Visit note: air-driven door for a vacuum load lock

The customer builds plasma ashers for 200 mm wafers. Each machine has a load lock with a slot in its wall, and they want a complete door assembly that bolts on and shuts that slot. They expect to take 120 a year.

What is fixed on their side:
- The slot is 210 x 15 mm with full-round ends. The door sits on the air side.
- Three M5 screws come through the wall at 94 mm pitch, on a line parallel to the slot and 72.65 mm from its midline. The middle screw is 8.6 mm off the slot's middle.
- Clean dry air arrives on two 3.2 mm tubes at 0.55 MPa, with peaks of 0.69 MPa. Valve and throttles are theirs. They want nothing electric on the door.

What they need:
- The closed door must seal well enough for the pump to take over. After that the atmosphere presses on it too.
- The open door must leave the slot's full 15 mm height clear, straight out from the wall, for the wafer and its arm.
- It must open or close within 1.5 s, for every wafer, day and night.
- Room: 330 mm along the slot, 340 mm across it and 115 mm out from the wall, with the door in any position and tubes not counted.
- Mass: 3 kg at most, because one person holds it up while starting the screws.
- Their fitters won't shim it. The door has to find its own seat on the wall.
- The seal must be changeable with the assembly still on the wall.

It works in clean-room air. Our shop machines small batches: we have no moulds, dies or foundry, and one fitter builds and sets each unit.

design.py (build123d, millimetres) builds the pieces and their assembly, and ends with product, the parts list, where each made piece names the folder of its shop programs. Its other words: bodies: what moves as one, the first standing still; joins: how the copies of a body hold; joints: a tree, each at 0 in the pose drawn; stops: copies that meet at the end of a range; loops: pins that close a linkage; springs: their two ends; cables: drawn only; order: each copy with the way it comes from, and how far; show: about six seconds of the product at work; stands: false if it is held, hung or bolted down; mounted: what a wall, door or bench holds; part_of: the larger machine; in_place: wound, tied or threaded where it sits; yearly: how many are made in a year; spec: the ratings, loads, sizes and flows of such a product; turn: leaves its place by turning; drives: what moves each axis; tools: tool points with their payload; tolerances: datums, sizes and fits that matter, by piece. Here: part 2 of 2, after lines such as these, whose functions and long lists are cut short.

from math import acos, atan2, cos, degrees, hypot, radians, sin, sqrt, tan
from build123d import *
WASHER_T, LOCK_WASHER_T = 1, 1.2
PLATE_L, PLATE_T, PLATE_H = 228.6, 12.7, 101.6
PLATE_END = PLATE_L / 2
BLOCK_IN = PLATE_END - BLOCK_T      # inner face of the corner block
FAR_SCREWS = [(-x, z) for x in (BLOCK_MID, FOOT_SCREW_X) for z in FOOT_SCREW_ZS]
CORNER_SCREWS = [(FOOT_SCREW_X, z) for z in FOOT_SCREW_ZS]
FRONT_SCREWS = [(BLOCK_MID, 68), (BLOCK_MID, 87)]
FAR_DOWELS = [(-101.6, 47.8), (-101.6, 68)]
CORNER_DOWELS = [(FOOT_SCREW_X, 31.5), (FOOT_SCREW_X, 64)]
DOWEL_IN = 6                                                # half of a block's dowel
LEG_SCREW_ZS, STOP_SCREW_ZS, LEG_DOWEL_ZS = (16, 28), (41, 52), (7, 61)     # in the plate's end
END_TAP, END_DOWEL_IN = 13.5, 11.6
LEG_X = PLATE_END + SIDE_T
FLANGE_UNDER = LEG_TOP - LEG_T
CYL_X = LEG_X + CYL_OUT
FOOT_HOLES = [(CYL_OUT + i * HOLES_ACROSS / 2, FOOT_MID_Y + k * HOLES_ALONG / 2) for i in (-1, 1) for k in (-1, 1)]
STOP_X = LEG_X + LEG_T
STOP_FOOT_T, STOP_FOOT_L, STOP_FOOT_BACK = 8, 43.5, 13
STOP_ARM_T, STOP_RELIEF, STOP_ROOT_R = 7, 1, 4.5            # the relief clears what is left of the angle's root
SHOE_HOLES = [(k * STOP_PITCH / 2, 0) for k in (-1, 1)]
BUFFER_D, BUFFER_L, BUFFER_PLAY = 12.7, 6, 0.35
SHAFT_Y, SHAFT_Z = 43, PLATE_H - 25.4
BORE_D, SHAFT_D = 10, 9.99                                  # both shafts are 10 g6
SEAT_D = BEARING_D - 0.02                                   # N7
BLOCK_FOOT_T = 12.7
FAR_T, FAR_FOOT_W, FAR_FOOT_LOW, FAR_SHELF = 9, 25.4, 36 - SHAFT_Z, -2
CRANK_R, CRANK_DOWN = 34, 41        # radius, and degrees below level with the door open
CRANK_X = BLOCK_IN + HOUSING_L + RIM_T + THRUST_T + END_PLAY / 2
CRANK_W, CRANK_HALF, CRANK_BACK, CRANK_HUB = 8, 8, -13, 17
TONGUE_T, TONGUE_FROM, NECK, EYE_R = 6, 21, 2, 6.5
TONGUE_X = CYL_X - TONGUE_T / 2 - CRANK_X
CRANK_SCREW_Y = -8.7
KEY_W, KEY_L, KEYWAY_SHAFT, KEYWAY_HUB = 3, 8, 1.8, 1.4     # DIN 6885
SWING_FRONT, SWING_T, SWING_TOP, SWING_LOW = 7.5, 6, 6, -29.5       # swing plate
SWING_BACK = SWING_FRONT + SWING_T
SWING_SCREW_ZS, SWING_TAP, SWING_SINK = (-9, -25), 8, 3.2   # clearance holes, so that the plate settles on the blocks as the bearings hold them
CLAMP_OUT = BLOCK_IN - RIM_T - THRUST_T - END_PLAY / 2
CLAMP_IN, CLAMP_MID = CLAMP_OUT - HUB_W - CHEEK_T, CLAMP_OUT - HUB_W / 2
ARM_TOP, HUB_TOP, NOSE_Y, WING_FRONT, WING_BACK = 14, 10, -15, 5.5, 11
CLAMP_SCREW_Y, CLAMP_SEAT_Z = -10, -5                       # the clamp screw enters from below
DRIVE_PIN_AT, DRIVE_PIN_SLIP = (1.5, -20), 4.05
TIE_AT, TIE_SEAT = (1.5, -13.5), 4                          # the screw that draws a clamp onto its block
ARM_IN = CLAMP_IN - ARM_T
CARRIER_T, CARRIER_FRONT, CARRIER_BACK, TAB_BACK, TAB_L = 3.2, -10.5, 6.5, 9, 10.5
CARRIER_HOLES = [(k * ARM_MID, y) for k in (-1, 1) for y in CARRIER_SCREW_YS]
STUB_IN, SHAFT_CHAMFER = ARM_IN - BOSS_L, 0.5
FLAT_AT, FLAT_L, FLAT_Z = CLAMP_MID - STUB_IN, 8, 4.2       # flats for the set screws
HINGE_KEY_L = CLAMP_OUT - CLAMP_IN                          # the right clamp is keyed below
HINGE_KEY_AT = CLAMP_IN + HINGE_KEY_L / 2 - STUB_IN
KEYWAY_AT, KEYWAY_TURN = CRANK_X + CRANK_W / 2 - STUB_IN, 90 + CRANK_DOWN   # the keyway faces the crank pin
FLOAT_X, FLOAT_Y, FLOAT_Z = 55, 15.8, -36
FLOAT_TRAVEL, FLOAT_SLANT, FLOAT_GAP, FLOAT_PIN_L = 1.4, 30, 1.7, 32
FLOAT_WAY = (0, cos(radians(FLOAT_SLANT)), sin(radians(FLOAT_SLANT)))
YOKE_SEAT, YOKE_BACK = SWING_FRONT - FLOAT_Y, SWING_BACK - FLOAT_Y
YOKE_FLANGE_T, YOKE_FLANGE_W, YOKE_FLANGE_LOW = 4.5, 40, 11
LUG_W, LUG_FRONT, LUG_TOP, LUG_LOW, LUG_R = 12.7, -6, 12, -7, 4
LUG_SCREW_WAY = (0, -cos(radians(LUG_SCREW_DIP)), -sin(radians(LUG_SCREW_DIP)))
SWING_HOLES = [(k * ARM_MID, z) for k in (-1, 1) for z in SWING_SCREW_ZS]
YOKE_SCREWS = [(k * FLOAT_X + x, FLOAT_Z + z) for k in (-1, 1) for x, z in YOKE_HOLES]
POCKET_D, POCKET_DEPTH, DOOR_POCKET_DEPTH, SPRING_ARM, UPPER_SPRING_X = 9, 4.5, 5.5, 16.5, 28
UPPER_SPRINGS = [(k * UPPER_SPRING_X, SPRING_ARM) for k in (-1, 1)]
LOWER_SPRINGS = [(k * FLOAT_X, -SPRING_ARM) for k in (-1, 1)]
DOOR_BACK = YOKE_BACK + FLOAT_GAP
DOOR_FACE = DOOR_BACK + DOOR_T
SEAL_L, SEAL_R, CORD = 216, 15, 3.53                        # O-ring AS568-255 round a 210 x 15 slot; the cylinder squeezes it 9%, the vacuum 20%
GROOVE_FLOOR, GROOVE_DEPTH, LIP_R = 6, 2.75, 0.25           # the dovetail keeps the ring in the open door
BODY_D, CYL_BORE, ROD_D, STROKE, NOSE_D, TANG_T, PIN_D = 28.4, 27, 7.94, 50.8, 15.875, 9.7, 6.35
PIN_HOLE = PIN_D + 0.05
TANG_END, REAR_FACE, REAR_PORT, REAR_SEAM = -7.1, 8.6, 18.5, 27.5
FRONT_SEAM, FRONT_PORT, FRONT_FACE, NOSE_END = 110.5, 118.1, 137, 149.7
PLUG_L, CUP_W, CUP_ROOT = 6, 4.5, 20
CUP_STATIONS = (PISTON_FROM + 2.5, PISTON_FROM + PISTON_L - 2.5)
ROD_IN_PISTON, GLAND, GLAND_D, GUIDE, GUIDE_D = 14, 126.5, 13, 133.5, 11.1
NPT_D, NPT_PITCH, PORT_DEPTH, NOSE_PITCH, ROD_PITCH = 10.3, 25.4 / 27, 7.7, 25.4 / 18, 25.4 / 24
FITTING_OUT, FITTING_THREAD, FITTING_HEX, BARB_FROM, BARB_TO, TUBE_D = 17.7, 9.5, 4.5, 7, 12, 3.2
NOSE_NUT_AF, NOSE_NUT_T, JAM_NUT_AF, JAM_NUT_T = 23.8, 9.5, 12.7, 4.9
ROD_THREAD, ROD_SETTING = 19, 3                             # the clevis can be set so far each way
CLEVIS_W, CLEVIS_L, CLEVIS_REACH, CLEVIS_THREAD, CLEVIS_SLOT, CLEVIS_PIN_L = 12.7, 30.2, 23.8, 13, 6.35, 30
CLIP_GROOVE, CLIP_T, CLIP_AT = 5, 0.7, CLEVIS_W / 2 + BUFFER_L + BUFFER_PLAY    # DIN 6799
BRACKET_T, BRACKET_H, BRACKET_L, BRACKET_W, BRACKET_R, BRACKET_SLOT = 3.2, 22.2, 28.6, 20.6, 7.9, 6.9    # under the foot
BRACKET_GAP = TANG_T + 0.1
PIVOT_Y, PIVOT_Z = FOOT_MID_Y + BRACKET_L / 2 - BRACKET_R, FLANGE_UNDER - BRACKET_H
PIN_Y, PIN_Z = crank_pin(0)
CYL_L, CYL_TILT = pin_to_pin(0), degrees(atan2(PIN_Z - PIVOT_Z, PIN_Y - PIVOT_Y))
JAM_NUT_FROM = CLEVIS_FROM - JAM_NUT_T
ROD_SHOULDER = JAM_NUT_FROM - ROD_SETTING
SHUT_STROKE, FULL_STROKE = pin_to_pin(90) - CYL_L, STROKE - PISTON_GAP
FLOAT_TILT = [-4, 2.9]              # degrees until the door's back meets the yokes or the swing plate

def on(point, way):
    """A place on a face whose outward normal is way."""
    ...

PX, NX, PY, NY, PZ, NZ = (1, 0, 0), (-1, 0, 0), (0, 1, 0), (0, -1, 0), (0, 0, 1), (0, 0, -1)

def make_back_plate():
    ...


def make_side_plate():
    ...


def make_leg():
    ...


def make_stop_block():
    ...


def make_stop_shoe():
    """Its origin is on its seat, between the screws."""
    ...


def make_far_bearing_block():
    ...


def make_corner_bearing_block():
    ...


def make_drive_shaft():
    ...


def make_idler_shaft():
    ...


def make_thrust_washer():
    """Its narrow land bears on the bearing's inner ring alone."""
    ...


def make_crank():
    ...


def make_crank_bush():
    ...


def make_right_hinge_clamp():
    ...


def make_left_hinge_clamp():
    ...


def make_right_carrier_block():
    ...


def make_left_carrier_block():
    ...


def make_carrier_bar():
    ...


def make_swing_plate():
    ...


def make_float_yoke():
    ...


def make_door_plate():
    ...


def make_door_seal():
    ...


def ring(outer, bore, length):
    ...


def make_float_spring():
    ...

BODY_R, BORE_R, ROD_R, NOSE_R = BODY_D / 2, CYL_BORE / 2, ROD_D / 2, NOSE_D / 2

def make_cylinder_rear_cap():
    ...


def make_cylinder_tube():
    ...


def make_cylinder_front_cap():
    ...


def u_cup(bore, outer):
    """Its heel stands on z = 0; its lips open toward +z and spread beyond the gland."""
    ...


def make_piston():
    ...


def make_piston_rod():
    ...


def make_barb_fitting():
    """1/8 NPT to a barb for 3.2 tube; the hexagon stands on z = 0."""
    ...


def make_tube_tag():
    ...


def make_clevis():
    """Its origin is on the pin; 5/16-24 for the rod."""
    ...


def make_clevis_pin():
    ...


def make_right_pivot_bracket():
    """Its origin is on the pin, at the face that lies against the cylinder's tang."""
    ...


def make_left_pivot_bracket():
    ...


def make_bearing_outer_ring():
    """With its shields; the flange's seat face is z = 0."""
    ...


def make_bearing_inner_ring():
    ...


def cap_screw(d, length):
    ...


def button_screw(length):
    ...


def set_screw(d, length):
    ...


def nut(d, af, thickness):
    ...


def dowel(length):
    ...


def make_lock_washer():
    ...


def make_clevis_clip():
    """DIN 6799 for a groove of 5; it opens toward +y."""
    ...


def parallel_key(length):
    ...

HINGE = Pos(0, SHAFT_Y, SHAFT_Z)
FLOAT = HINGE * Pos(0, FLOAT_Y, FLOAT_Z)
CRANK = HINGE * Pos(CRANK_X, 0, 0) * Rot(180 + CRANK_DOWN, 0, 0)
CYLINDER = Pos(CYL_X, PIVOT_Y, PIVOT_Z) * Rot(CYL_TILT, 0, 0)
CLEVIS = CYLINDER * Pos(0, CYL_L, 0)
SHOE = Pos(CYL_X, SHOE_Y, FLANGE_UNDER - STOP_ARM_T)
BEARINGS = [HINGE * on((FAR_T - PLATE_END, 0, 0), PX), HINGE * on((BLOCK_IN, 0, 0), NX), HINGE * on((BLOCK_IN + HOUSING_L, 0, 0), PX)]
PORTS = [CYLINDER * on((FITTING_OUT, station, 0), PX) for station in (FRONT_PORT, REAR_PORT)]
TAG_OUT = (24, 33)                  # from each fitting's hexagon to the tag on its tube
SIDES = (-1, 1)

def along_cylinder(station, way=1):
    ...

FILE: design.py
if __name__ == "__main__":
    m5x25, m5x30, m5x16, m5x10, m4x25, m4x12, m4x16, m3x10 = (cap_screw(*size) for size in ((5, 25), (5, 30), (5, 16), (5, 10), (4, 25), (4, 12), (4, 16), (3, 10)))
    button, set_m4, set_m3 = button_screw(8), set_screw(4, 5), set_screw(3, 4)
    washer, lock_washer, buffer = ring(10, 5.3, WASHER_T), make_lock_washer(), ring(BUFFER_D, PIN_HOLE, BUFFER_L)
    short_dowel, long_dowel, float_pin = dowel(2 * DOWEL_IN), dowel(24), dowel(FLOAT_PIN_L)
    outer_ring, inner_ring, thrust_washer = make_bearing_outer_ring(), make_bearing_inner_ring(), make_thrust_washer()
    yoke, spring = make_float_yoke(), make_float_spring()
    fitting, tape, tag, clip, piston_cup = make_barb_fitting(), ring(NPT_D + 0.4, NPT_D, 3.2), make_tube_tag(), make_clevis_clip(), u_cup(CUP_ROOT, CYL_BORE)
    assembly = Compound(children=[
        Pos(0, 0, 0) * make_back_plate(),  # Back plate-1
        Pos(PLATE_END, 0, 0) * make_side_plate(),  # Side plate-1
        Pos(LEG_X, 0, 0) * make_leg(),  # Leg-1
        Pos(STOP_X, 0, FLANGE_UNDER) * make_stop_block(),  # Stop block-1
        *[on((PLATE_END - END_DOWEL_IN, PLATE_T / 2, z), PX) * long_dowel for z in LEG_DOWEL_ZS],  # Leg dowel
        *[on((STOP_X, PLATE_T / 2, z), PX) * m5x25 for z in LEG_SCREW_ZS],  # Leg screw
        *[on((STOP_X + STOP_FOOT_T, PLATE_T / 2, z), PX) * m5x30 for z in STOP_SCREW_ZS],  # Long leg screw
        SHOE * make_stop_shoe(),  # Stop shoe-1
        *[SHOE * Pos(x, y, STOP_ARM_T) * washer for x, y in SHOE_HOLES],  # Stop washer
        *[SHOE * Pos(x, y, STOP_ARM_T + WASHER_T) * lock_washer for x, y in SHOE_HOLES],  # Stop lock washer
        *[SHOE * Pos(x, y, STOP_ARM_T + WASHER_T + LOCK_WASHER_T) * m5x16 for x, y in SHOE_HOLES],  # Stop screw
        HINGE * Pos(-PLATE_END, 0, 0) * make_far_bearing_block(),  # Far bearing block-1
        HINGE * Pos(BLOCK_IN, 0, 0) * make_corner_bearing_block(),  # Corner bearing block-1
        *[on((x, PLATE_T - DOWEL_IN, z), PY) * short_dowel for x, z in FAR_DOWELS + CORNER_DOWELS],  # Block dowel
        *[on((x, PLATE_T + BLOCK_FOOT_T, z), PY) * m4x25 for x, z in FAR_SCREWS + CORNER_SCREWS],  # Block screw
        *[on((x, 0, z), NY) * washer for x, z in FRONT_SCREWS],  # Corner washer
        *[on((x, -WASHER_T, z), NY) * lock_washer for x, z in FRONT_SCREWS],  # Corner lock washer
        *[on((x, -WASHER_T - LOCK_WASHER_T, z), NY) * m5x25 for x, z in FRONT_SCREWS],  # Corner screw
        *[place * outer_ring for place in BEARINGS],  # Bearing outer ring
        *[place * inner_ring for place in BEARINGS],  # Bearing inner ring
        HINGE * Pos(STUB_IN, 0, 0) * make_drive_shaft(),  # Drive shaft-1
        HINGE * Pos(-STUB_IN, 0, 0) * Rot(0, 0, 180) * make_idler_shaft(),  # Idler shaft-1
        *[HINGE * on((x, 0, 0), way) * thrust_washer for x, way in ((-CLAMP_OUT, NX), (CLAMP_OUT, PX), (CRANK_X, NX))],  # Thrust washer
        HINGE * Pos(STUB_IN + KEYWAY_AT, 0, 0) * Rot(KEYWAY_TURN, 0, 0) * Pos(0, 0, BORE_D / 2 - KEYWAY_SHAFT) * parallel_key(KEY_L),  # Crank key-1
        HINGE * Pos(STUB_IN + HINGE_KEY_AT, 0, KEYWAY_SHAFT - BORE_D / 2 - KEY_W) * parallel_key(HINGE_KEY_L),  # Hinge key-1
        CRANK * make_crank(),  # Crank-1
        CRANK * on((TONGUE_X + TONGUE_T, CRANK_R, 0), NX) * make_crank_bush(),  # Crank bush-1
        CRANK * Pos(CRANK_W / 2, CRANK_SCREW_Y, CRANK_HALF) * m4x16,  # Crank screw-1
        HINGE * Pos(-CLAMP_IN, 0, 0) * make_left_hinge_clamp(),  # Left hinge clamp-1
        HINGE * Pos(CLAMP_IN, 0, 0) * make_right_hinge_clamp(),  # Right hinge clamp-1
        *[HINGE * on((k * CLAMP_MID, CLAMP_SCREW_Y, CLAMP_SEAT_Z), NZ) * m4x12 for k in SIDES],  # Clamp screw
        *[HINGE * Pos(k * CLAMP_MID, 0, FLAT_Z + 5) * set_m4 for k in SIDES],  # Clamp set screw
        HINGE * Pos(-ARM_IN, 0, 0) * make_left_carrier_block(),  # Left carrier block-1
        HINGE * Pos(ARM_IN, 0, 0) * make_right_carrier_block(),  # Right carrier block-1
        *[HINGE * on((k * (CLAMP_IN - DOWEL_IN), *DRIVE_PIN_AT), (k, 0, 0)) * short_dowel for k in SIDES],  # Drive pin
        *[HINGE * on((k * (CLAMP_IN + TIE_SEAT), *TIE_AT), (k, 0, 0)) * m3x10 for k in SIDES],  # Tie screw
        HINGE * Pos(0, 0, ARM_TOP) * make_carrier_bar(),  # Carrier bar-1
        *[HINGE * Pos(x, y, ARM_TOP + CARRIER_T) * button for x, y in CARRIER_HOLES],  # Carrier screw
        HINGE * make_swing_plate(),  # Swing plate-1
        *[HINGE * on((x, SWING_BACK - SWING_SINK, z), PY) * m3x10 for x, z in SWING_HOLES],  # Swing plate screw
        *[FLOAT * Pos(k * FLOAT_X, 0, 0) * yoke for k in SIDES],  # Float yoke
        *[HINGE * on((x, SWING_FRONT - YOKE_FLANGE_T, z), NY) * m3x10 for x, z in YOKE_SCREWS],  # Yoke screw
        *[FLOAT * on((x, YOKE_BACK - POCKET_DEPTH, z), PY) * spring for x, z in UPPER_SPRINGS + LOWER_SPRINGS],  # Float spring
        FLOAT * make_door_plate(),  # Door plate-1
        FLOAT * Pos(0, DOOR_FACE - GROOVE_DEPTH + CORD / 2, 0) * make_door_seal(),  # Door seal-1
        *[FLOAT * on((k * FLOAT_X - FLOAT_PIN_L / 2, 0, 0), PX) * float_pin for k in SIDES],  # Float pin
        *[FLOAT * on((k * FLOAT_X, 0, 0), LUG_SCREW_WAY) * Pos(0, 0, -LUG_FRONT) * set_m3 for k in SIDES],  # Pin set screw
        Pos(CYL_X - BRACKET_GAP / 2, PIVOT_Y, PIVOT_Z) * make_left_pivot_bracket(),  # Left pivot bracket-1
        Pos(CYL_X + BRACKET_GAP / 2, PIVOT_Y, PIVOT_Z) * make_right_pivot_bracket(),  # Right pivot bracket-1
        *[on((LEG_X + x, y, FLANGE_UNDER - BRACKET_T), NZ) * washer for x, y in FOOT_HOLES],  # Bracket washer
        *[on((LEG_X + x, y, FLANGE_UNDER - BRACKET_T - WASHER_T), NZ) * m5x10 for x, y in FOOT_HOLES],  # Bracket screw
        CYLINDER * make_cylinder_rear_cap(),  # Cylinder rear cap-1
        CYLINDER * make_cylinder_tube(),  # Cylinder tube-1
        CYLINDER * make_cylinder_front_cap(),  # Cylinder front cap-1
        along_cylinder(GUIDE) * ring(GUIDE_D, ROD_D + 0.06, NOSE_END - GUIDE),  # Rod guide-1
        along_cylinder(GLAND + CUP_W, -1) * u_cup(ROD_D, GLAND_D),  # Rod seal-1
        CYLINDER * make_piston(),  # Piston-1
        *[along_cylinder(station - k * CUP_W, k) * piston_cup for station, k in zip(CUP_STATIONS, SIDES)],  # Piston seal
        CYLINDER * make_piston_rod(),  # Piston rod-1
        along_cylinder(FRONT_FACE) * Rot(0, 0, 12) * nut(NOSE_D, NOSE_NUT_AF, NOSE_NUT_T),  # Nose nut-1
        along_cylinder(JAM_NUT_FROM) * nut(ROD_D, JAM_NUT_AF, JAM_NUT_T),  # Jam nut-1
        CLEVIS * make_clevis(),  # Clevis-1
        CLEVIS * Rot(0, 90, 0) * make_clevis_pin(),  # Clevis pin-1
        *[CLEVIS * on((k * (CLEVIS_W + BUFFER_PLAY) / 2, 0, 0), (k, 0, 0)) * buffer for k in SIDES],  # Stop buffer
        *[CLEVIS * Rot(90, 0, 0) * Rot(0, 90 * k, 0) * Pos(0, 0, CLIP_AT) * clip for k in SIDES],  # Clevis clip
        *[place * fitting for place in PORTS],  # Barb fitting
        *[place * Pos(0, 0, -3.2) * tape for place in PORTS],  # Thread tape
        *[CYLINDER * Pos(FITTING_OUT + out, station, 0) * Rot(droop, 0, 0) * tag for out, station, droop in zip(TAG_OUT, (FRONT_PORT, REAR_PORT), (-25, -8))],  # Tube tag
    ])


# ---- The product

def copies(name, *numbers):
    """copies("Pin", 4) are Pin-1 to Pin-4; copies("Pin", 2, 3) are Pin-2 to Pin-3."""
    first, last = (1, *numbers)[-2:]
    return [f"{name}-{k}" for k in range(first, last + 1)]


def point(place, *local):
    return [round(v, 3) for v in (place * Pos(*local)).position]


def made(name, material, finish):
    return {name: {"folder": name.lower().replace(" ", "_"), "material": material, "finish": finish}}


def thread(male, d, pitch, start, end):
    return {"male": male, "d": d, "pitch": round(pitch, 3), "from": list(start), "to": list(end)}


def port_thread(station):
    return thread(False, NPT_D, NPT_PITCH, (BODY_R, station, 0), (BODY_R - PORT_DEPTH, station, 0))


def put(names, way, travel):
    return {"put": [names] if isinstance(names, str) else names, "from": [round(v, 4) for v in way], "travel": travel}


def cylinder_part(material, finish, grams, *threads):
    return {"bought": "round-body air cylinder, double acting, 27 bore x 50.8 stroke, rear pivot, extended rod with 19 of thread, 1.72 MPa", "material": material, "finish": finish, "grams": grams,
            **({"threads": list(threads)} if threads else {})}


ALUMINIUM, STAINLESS, STEEL, ACETAL, NITRILE = "aluminium 6061-T6", "stainless steel 303", "mild steel S235", "acetal (POM)", "rubber NBR"
BEARING = {"bought": "flanged ball bearing F6900-ZZ 10 x 22 x 6", "material": "stainless steel 420", "finish": "stainless steel"}
LOCK_WASHER = {"bought": "split lock washer DIN 127 B M5", "material": "stainless spring steel 301", "finish": "stainless steel", "grams": 0.4}
BRACKET = {"material": STEEL, "finish": "zinc steel", "grams": 22}
ROD_WAY = (0, cos(radians(CYL_TILT)), sin(radians(CYL_TILT)))
KEY_WAY = (0, -cos(radians(CRANK_DOWN)), -sin(radians(CRANK_DOWN)))
CRANK_SCREW_WAY = (0, sin(radians(CRANK_DOWN)), -cos(radians(CRANK_DOWN)))
CASE = ["Cylinder tube-1", "Cylinder rear cap-1", "Cylinder front cap-1", "Rod guide-1", "Rod seal-1"]
PLUNGER = ["Piston rod-1", "Piston-1", *copies("Piston seal", 2)]
AIR_MPA, AIR_PEAK_MPA, PISTON_AREA = 0.55, 0.69, 581

product = {
    "name": "Pneumatic load lock door assembly",
    "yearly": 120,
    "part_of": "plasma asher's vacuum load lock",
    "stands": False,
    "mounted": ["Back plate-1"],
    "pieces": {
        **made("Back plate", ALUMINIUM, "nickel"),
        **made("Side plate", ALUMINIUM, "nickel"),
        **made("Leg", ALUMINIUM, "nickel"),
        **made("Stop block", ALUMINIUM, "nickel"),
        **made("Stop shoe", ALUMINIUM, "nickel"),
        **made("Far bearing block", ALUMINIUM, "nickel"),
        **made("Corner bearing block", ALUMINIUM, "nickel"),
        **made("Drive shaft", STAINLESS, "stainless steel"),
        **made("Idler shaft", STAINLESS, "stainless steel"),
        **made("Thrust washer", ACETAL, "black plastic"),
        **made("Crank", STAINLESS, "stainless steel"),
        **made("Crank bush", "phosphor bronze", "bronze"),
        **made("Left hinge clamp", ALUMINIUM, "aluminium"),
        **made("Right hinge clamp", ALUMINIUM, "aluminium"),
        **made("Left carrier block", ALUMINIUM, "#141418 anodised"),
        **made("Right carrier block", ALUMINIUM, "#141418 anodised"),
        **made("Carrier bar", ALUMINIUM, "nickel"),
        **made("Swing plate", ALUMINIUM, "nickel"),
        **made("Float yoke", ALUMINIUM, "#55585c anodised aluminium"),
        **made("Float spring", "stainless steel 304", "stainless steel"),
        **made("Door plate", ALUMINIUM, "#e2ebe6 anodised aluminium"),
        "Leg dowel": {"bought": "ISO2338 4x24", "finish": "stainless steel"},
        "Block dowel": {"bought": "ISO2338 4x12", "finish": "stainless steel"},
        "Drive pin": {"bought": "ISO2338 4x12", "finish": "stainless steel"},
        "Float pin": {"bought": "ISO2338 4x32", "finish": "stainless steel"},
        "Leg screw": {"bought": "ISO4762 M5x25", "finish": "stainless steel"},
        "Long leg screw": {"bought": "ISO4762 M5x30", "finish": "stainless steel"},
        "Stop screw": {"bought": "ISO4762 M5x16", "finish": "stainless steel"},
        "Corner screw": {"bought": "ISO4762 M5x25", "finish": "stainless steel"},
        "Bracket screw": {"bought": "ISO4762 M5x10", "finish": "stainless steel"},
        "Block screw": {"bought": "ISO4762 M4x25", "finish": "stainless steel"},
        "Crank screw": {"bought": "ISO4762 M4x16", "finish": "stainless steel"},
        "Clamp screw": {"bought": "ISO4762 M4x12", "finish": "stainless steel"},
        "Carrier screw": {"bought": "ISO7380 M3x8", "finish": "stainless steel"},
        "Swing plate screw": {"bought": "ISO4762 M3x10", "finish": "stainless steel"},
        "Yoke screw": {"bought": "ISO4762 M3x10", "finish": "stainless steel"},
        "Tie screw": {"bought": "ISO4762 M3x10", "finish": "stainless steel"},
        "Clamp set screw": {"bought": "ISO4026 M4x5", "finish": "stainless steel"},
        "Pin set screw": {"bought": "ISO4026 M3x4", "finish": "stainless steel"},
        "Stop washer": {"bought": "ISO7089 M5", "finish": "stainless steel"},
        "Corner washer": {"bought": "ISO7089 M5", "finish": "stainless steel"},
        "Bracket washer": {"bought": "ISO7089 M5", "finish": "stainless steel"},
        "Corner lock washer": LOCK_WASHER,
        "Stop lock washer": LOCK_WASHER,
        "Crank key": {"bought": "parallel key DIN 6885 B 3 x 3 x 8", "material": "steel C45", "finish": "steel", "grams": 0.6},
        "Hinge key": {"bought": "parallel key DIN 6885 B 3 x 3 x 14", "material": "steel C45", "finish": "steel", "grams": 1},
        "Stop buffer": {"bought": "urethane sleeve 12.7 x 6.4 x 6, 95 Shore A", "material": "TPU", "finish": "#d9b030 plastic", "grams": 0.7},
        "Bearing outer ring": {**BEARING, "grams": 7.5},
        "Bearing inner ring": {**BEARING, "grams": 3.3},
        "Door seal": {"bought": "O-ring AS568-255 FKM 142.47 x 3.53, 60 Shore A", "material": "rubber FKM", "finish": "black rubber", "grams": 8},
        "Cylinder tube": cylinder_part("stainless steel 304", "stainless steel", 41),
        "Cylinder rear cap": cylinder_part(ALUMINIUM, "aluminium", 49, port_thread(REAR_PORT)),
        "Cylinder front cap": cylinder_part(ALUMINIUM, "aluminium", 48, port_thread(FRONT_PORT), thread(True, NOSE_D, NOSE_PITCH, (0, FRONT_FACE, 0), (0, NOSE_END, 0))),
        "Rod guide": cylinder_part("sintered bronze", "bronze", 5),
        "Rod seal": cylinder_part(NITRILE, "black rubber", 0.4),
        "Piston": cylinder_part(ALUMINIUM, "aluminium", 25),
        "Piston seal": cylinder_part(NITRILE, "black rubber", 1),
        "Piston rod": cylinder_part(STAINLESS, "polished stainless steel", 50, thread(True, ROD_D, ROD_PITCH, (0, ROD_SHOULDER, 0), (0, ROD_SHOULDER + ROD_THREAD, 0))),
        "Nose nut": {"bought": "hex mounting nut 5/8-18 UNF", "material": STEEL, "finish": "#8fb9c9 zinc steel", "grams": 21,
                     "threads": [thread(False, NOSE_D, NOSE_PITCH, (0, 0, 0), (0, 0, NOSE_NUT_T))]},
        "Jam nut": {"bought": "hex jam nut 5/16-24 UNF", "material": STEEL, "finish": "zinc steel", "grams": 3.4,
                    "threads": [thread(False, ROD_D, ROD_PITCH, (0, 0, 0), (0, 0, JAM_NUT_T))]},
        "Clevis": {"bought": "rod clevis 5/16-24 UNF for a 6.35 pin", "material": STEEL, "finish": "blackened steel", "grams": 21,
                   "threads": [thread(False, ROD_D, ROD_PITCH, (0, -CLEVIS_REACH, 0), (0, CLEVIS_THREAD - CLEVIS_REACH, 0))]},
        "Clevis pin": {"bought": "grooved clevis pin 6.35 x 30, hardened", "material": "steel C45", "finish": "zinc steel", "grams": 7},
        "Clevis clip": {"bought": "DIN6799 5"},
        "Left pivot bracket": {"bought": "cylinder pivot bracket for a 6.35 pin, left", **BRACKET},
        "Right pivot bracket": {"bought": "cylinder pivot bracket for a 6.35 pin, right", **BRACKET},
        "Barb fitting": {"bought": "barb fitting 1/8 NPT for 3.2 tube", "material": "brass C360", "finish": "brass", "grams": 8,
                         "threads": [thread(True, NPT_D, NPT_PITCH, (0, 0, 0), (0, 0, -FITTING_THREAD))]},
        "Thread tape": {"bought": "PTFE thread seal tape", "material": "PTFE", "finish": "white plastic", "grams": 0.05},
        "Tube tag": {"bought": "self-adhesive flag label", "material": "PVC", "finish": "white plastic", "grams": 0.1},
    },
    "bodies": {
        "frame": ["Back plate-1"],
        "swing": ["Drive shaft-1", "Idler shaft-1", *copies("Bearing inner ring", 3), *copies("Thrust washer", 3), "Crank key-1", "Hinge key-1", "Crank-1", "Crank bush-1", "Crank screw-1",
                  "Left hinge clamp-1", "Right hinge clamp-1", *copies("Clamp screw", 2), *copies("Clamp set screw", 2), "Left carrier block-1", "Right carrier block-1",
                  *copies("Drive pin", 2), *copies("Tie screw", 2), "Carrier bar-1", *copies("Carrier screw", 4), "Swing plate-1", *copies("Swing plate screw", 4),
                  *copies("Float yoke", 2), *copies("Yoke screw", 4), *copies("Float spring", 4)],
        "door": ["Door plate-1", "Door seal-1", *copies("Float pin", 2), *copies("Pin set screw", 2)],
        "cylinder": [*CASE, "Nose nut-1", *copies("Barb fitting", 2), *copies("Thread tape", 2), *copies("Tube tag", 2)],
        "rod": [*PLUNGER, "Jam nut-1", "Clevis-1", "Clevis pin-1", *copies("Stop buffer", 2), *copies("Clevis clip", 2)],
    },
    "joins": [
        *[[pin, "Back plate-1", "press"] for pin in copies("Leg dowel", 2) + copies("Block dowel", 4)],
        ["Bearing outer ring-1", "Far bearing block-1", "press"],
        *[[outer, "Corner bearing block-1", "press"] for outer in copies("Bearing outer ring", 2, 3)],
        ["Left hinge clamp-1", "Idler shaft-1", "clamp"],
        *[[hub, "Drive shaft-1", "clamp"] for hub in ("Right hinge clamp-1", "Crank-1")],
        ["Drive pin-1", "Left carrier block-1", "press"],
        ["Drive pin-2", "Right carrier block-1", "press"],
        ["Crank bush-1", "Crank-1", "press"],
        *[[f"Thread tape-{k}", f"Barb fitting-{k}", "tie"] for k in (1, 2)],
    ],
    "joints": [
        {"name": "cylinder pivot", "type": "hinge", "on": "frame", "moves": "cylinder", "at": [CYL_X, PIVOT_Y, PIVOT_Z], "axis": PX, "range": [-3.5, 0]},
        {"name": "stroke", "type": "slide", "on": "cylinder", "moves": "rod", "at": point(CYLINDER, 0, GUIDE, 0), "axis": ROD_WAY, "range": [0, FULL_STROKE]},
        {"name": "hinge", "type": "hinge", "on": "frame", "moves": "swing", "at": [0, SHAFT_Y, SHAFT_Z], "axis": PX, "range": [0, 93]},
        # Pressed in to the end of its slots, the door tilts only about 1 degree each way
        {"name": "float", "type": "turn-slide", "on": "swing", "moves": "door", "at": point(FLOAT, 0, 0, 0), "axis": FLOAT_WAY, "about": PX,
         "range": {"slide": [-FLOAT_TRAVEL, 0], "turn": FLOAT_TILT}},
    ],
    "loops": [{"between": ["rod", "swing"], "at": [CYL_X, PIN_Y, PIN_Z], "axis": PX}],
    # On the chamber the seal ends the closing swing at 90 degrees; off it, the piston does. The shoe ends the opening swing
    "stops": [{"joint": "stroke", "at": 0, "between": ["Stop buffer-1", "Stop shoe-1"]},
              {"joint": "stroke", "at": FULL_STROKE, "between": ["Piston-1", "Cylinder front cap-1"]}],
    "springs": [{"copy": f"Float spring-{k}", "from": ["swing", point(FLOAT, x, YOKE_BACK - POCKET_DEPTH, z)], "to": ["door", point(FLOAT, x, DOOR_BACK + DOOR_POCKET_DEPTH, z)]}
                for k, (x, z) in enumerate(UPPER_SPRINGS + LOWER_SPRINGS, 1)],
    # These are the forces pushing; pulling, the cylinder gives 293 and 366 N
    "drives": [{"joint": "stroke", "by": ["Cylinder tube-1", "Piston rod-1"], "rated": round(AIR_MPA * PISTON_AREA), "peak": round(AIR_PEAK_MPA * PISTON_AREA), "speed": 50}],
    "tools": [{"on": "Door plate-1", "at": point(FLOAT, 0, DOOR_FACE, 0), "payload_kg": 0}],
    # The assembly has no electric part. The rear tube shuts the door, the front tube opens it.
    # Supply: clean dry air at 0.55 MPa from the host's detented 24 V five-port valve, throttled on the way out
    # At an emergency stop the valve keeps the door as it is; the air is dumped for service, since the door pinches
    "cables": [
        {"d": TUBE_D, "finish": "#d9901a plastic", "through": [["cylinder", point(PORTS[0], 0, 0, BARB_FROM), PX], ["cylinder", point(PORTS[0], 0, 0, TAG_OUT[0] + 4), PX],
                                                              ["cylinder", point(CYLINDER, 58, FRONT_PORT - 6, 0), (0.85, -0.5, 0)]]},
        {"d": TUBE_D, "finish": "#d9901a plastic", "through": [["cylinder", point(PORTS[1], 0, 0, BARB_FROM), PX], ["cylinder", point(PORTS[1], 0, 0, TAG_OUT[1] + 4), PX],
                                                              ["cylinder", point(CYLINDER, 82, REAR_PORT + 13, 0), (0.88, 0.47, 0)]]},
    ],
    "tolerances": {
        **{block: {"features": [{"at": [FAR_T / 2, 0, 0], "d": SEAT_D, "size": [-0.008, 0.013], "position": 0.03, "ra": 0.8}]}      # 22 N7
           for block in ("Far bearing block", "Corner bearing block")},
        **{shaft: {"features": [{"at": [FLAT_AT + FLAT_L, SHAFT_D / 2, 0], "size": [-0.004, 0.005], "ra": 0.4}]} for shaft in ("Drive shaft", "Idler shaft")},      # 10 g6
        "Door plate": {"datums": [[0, DOOR_FACE, 0]],       # the seal face is flat to 0.05; the tool marks on the groove's floor run along the ring
                       "features": [{"at": [0, DOOR_FACE, 0], "place": 0.025, "ra": 0.8}, {"at": [FLOAT_X, DOOR_FACE - GROOVE_DEPTH, SEAL_R], "place": 0.03, "ra": 0.4}]},
    },
    # Every screw without a lock washer gets medium thread lock; the O-ring and the float pins get a film of vacuum grease
    # The swing plate's screws are tightened with both stubs in their bearings, and the door is hung after that: it is pressed 1.2 onto its springs while each pin goes in
    "order": [
        {"put": ["Back plate-1"]},
        put(copies("Leg dowel", 2), PX, 15),
        put(copies("Block dowel", 4), PY, 10),
        put("Side plate-1", PX, 20),
        put("Leg-1", PX, 15),
        put(copies("Leg screw", 2), PX, 30),
        put("Stop block-1", PX, 20),
        put(copies("Long leg screw", 2), PX, 40),
        {"group": "far bearing", "steps": [{"put": ["Far bearing block-1"]}, put(["Bearing outer ring-1", "Bearing inner ring-1"], PX, 25)]},
        put("@far bearing", PY, 15),
        {"group": "corner bearings", "steps": [{"put": ["Corner bearing block-1"]}, put(["Bearing outer ring-2", "Bearing inner ring-2"], NX, 25),
                                               put(["Bearing outer ring-3", "Bearing inner ring-3"], PX, 10)]},
        put("@corner bearings", PY, 20),
        put(copies("Block screw", 6), PY, 30),
        put(copies("Corner washer", 2), NY, 5),
        put(copies("Corner lock washer", 2), NY, 5),
        put(copies("Corner screw", 2), NY, 30),
        {"group": "right arm", "steps": [{"put": ["Right carrier block-1"]}, put("Drive pin-2", PX, 10), put("Right hinge clamp-1", PX, 10), put("Tie screw-2", PX, 25)]},
        {"group": "drive stub", "steps": [{"put": ["Drive shaft-1"]}, put("Hinge key-1", NZ, 5), put("@right arm", NX, 35),
                                          put("Clamp screw-2", NZ, 30), put("Clamp set screw-2", PZ, 12), put("Thrust washer-2", PX, 62)]},
        put("@drive stub", NX, 60),

        {"group": "left arm", "steps": [{"put": ["Left carrier block-1"]}, put("Drive pin-1", NX, 10), put("Left hinge clamp-1", NX, 10), put("Tie screw-1", NX, 25)]},
        {"group": "idler stub", "steps": [{"put": ["Idler shaft-1"]}, put("@left arm", PX, 35),
                                          put("Clamp screw-1", NZ, 30), put("Clamp set screw-1", PZ, 12), put("Thrust washer-1", NX, 15)]},
        put("@idler stub", PX, 15),
        {"group": "yokes", "steps": [{"put": ["Swing plate-1"]}, put(copies("Float yoke", 2), NY, 15), put(copies("Yoke screw", 4), NY, 15)]},
        put("@yokes", PY, 25),
        put(copies("Swing plate screw", 4), PY, 15),
        put("Carrier bar-1", PZ, 10),
        put(copies("Carrier screw", 4), PZ, 10),
        put(copies("Float spring", 4), PY, 12),
        put("Door plate-1", PY, 25),
        put("Float pin-1", NX, 35),
        put("Float pin-2", PX, 35),
        put(copies("Pin set screw", 2), LUG_SCREW_WAY, 8),
        put("Thrust washer-3", PX, 20),
        put("Crank key-1", KEY_WAY, 5),
        {"group": "crank", "steps": [{"put": ["Crank-1"]}, put("Crank bush-1", PX, 10)]},
        put("@crank", PX, 20),
        put("Crank screw-1", CRANK_SCREW_WAY, 20),
        {"put": ["Stop shoe-1"], "path": [[0, -1, 0], [0, 0, -25]]},
        put(copies("Stop washer", 2), PZ, 5),
        put(copies("Stop lock washer", 2), PZ, 5),
        put(copies("Stop screw", 2), PZ, 20),
        {"group": "actuator", "steps": [
            {"put": CASE + PLUNGER},
            put("Nose nut-1", ROD_WAY, 40),
            put("Jam nut-1", ROD_WAY, 20),
            put("Clevis-1", ROD_WAY, 15),
            put(copies("Barb fitting", 2), PX, 12),
            {"put": copies("Thread tape", 2), "in_place": "wound"},
            put("Left pivot bracket-1", NX, 10),
            put("Right pivot bracket-1", PX, 10)]},
        put("@actuator", NZ, 60),
        put(copies("Bracket washer", 4), NZ, 5),
        put(copies("Bracket screw", 4), NZ, 12),
        put("Clevis pin-1", PX, 25),
        put("Stop buffer-1", NX, 9),
        put("Stop buffer-2", PX, 9),
        put(copies("Clevis clip", 2), NZ, 12),
        {"put": copies("Tube tag", 2), "in_place": "wound"},
        put("Door seal-1", PY, 6),
    ],
    "show": [
        {"move": {"stroke": SHUT_STROKE}, "seconds": 1.5},
        {"move": {"float.slide": -FLOAT_TRAVEL}, "seconds": 0.7},
        {"move": {"float.slide": 0}, "seconds": 0.7},
        {"move": {"stroke": 0}, "seconds": 1.2},
        {"move": {"stroke": SHUT_STROKE}, "seconds": 1},
        {"move": {"stroke": 0}, "seconds": 1},
    ],
    # The mass is an estimate
    "spec": {"grams": 2300,
             # 8 N m holds from the first few degrees to the seat; the door leaves its open stop with 7.2
             "work": [{"drive": "stroke", "by": "fluid", "out": "hinge", "travel": 90, "newtons": 8000, "rated": round(AIR_MPA * PISTON_AREA)}],
             "loads": [{"joint": "hinge", "newton_metres": 11.2}, {"in": "Cylinder tube-1", "bar": 10 * AIR_PEAK_MPA},
                       {"on": "Door plate-1", "newtons": 365, "way": NY, "at": point(FLOAT, 0, DOOR_FACE, 0)}],      # the wall's push at peak pressure, 280 N, and the shock of landing
             "flows": [{"of": "air", "bar": 10 * AIR_MPA, "in": point(place, 0, 0, BARB_TO - 1), "out": point(CYLINDER, 0, station, off), "bore": 1}
                       for place, station, off in zip(PORTS, (FRONT_SEAM - 2 * PLUG_L, REAR_SEAM + PLUG_L - 1), (BORE_R - 4, 0))]},
}
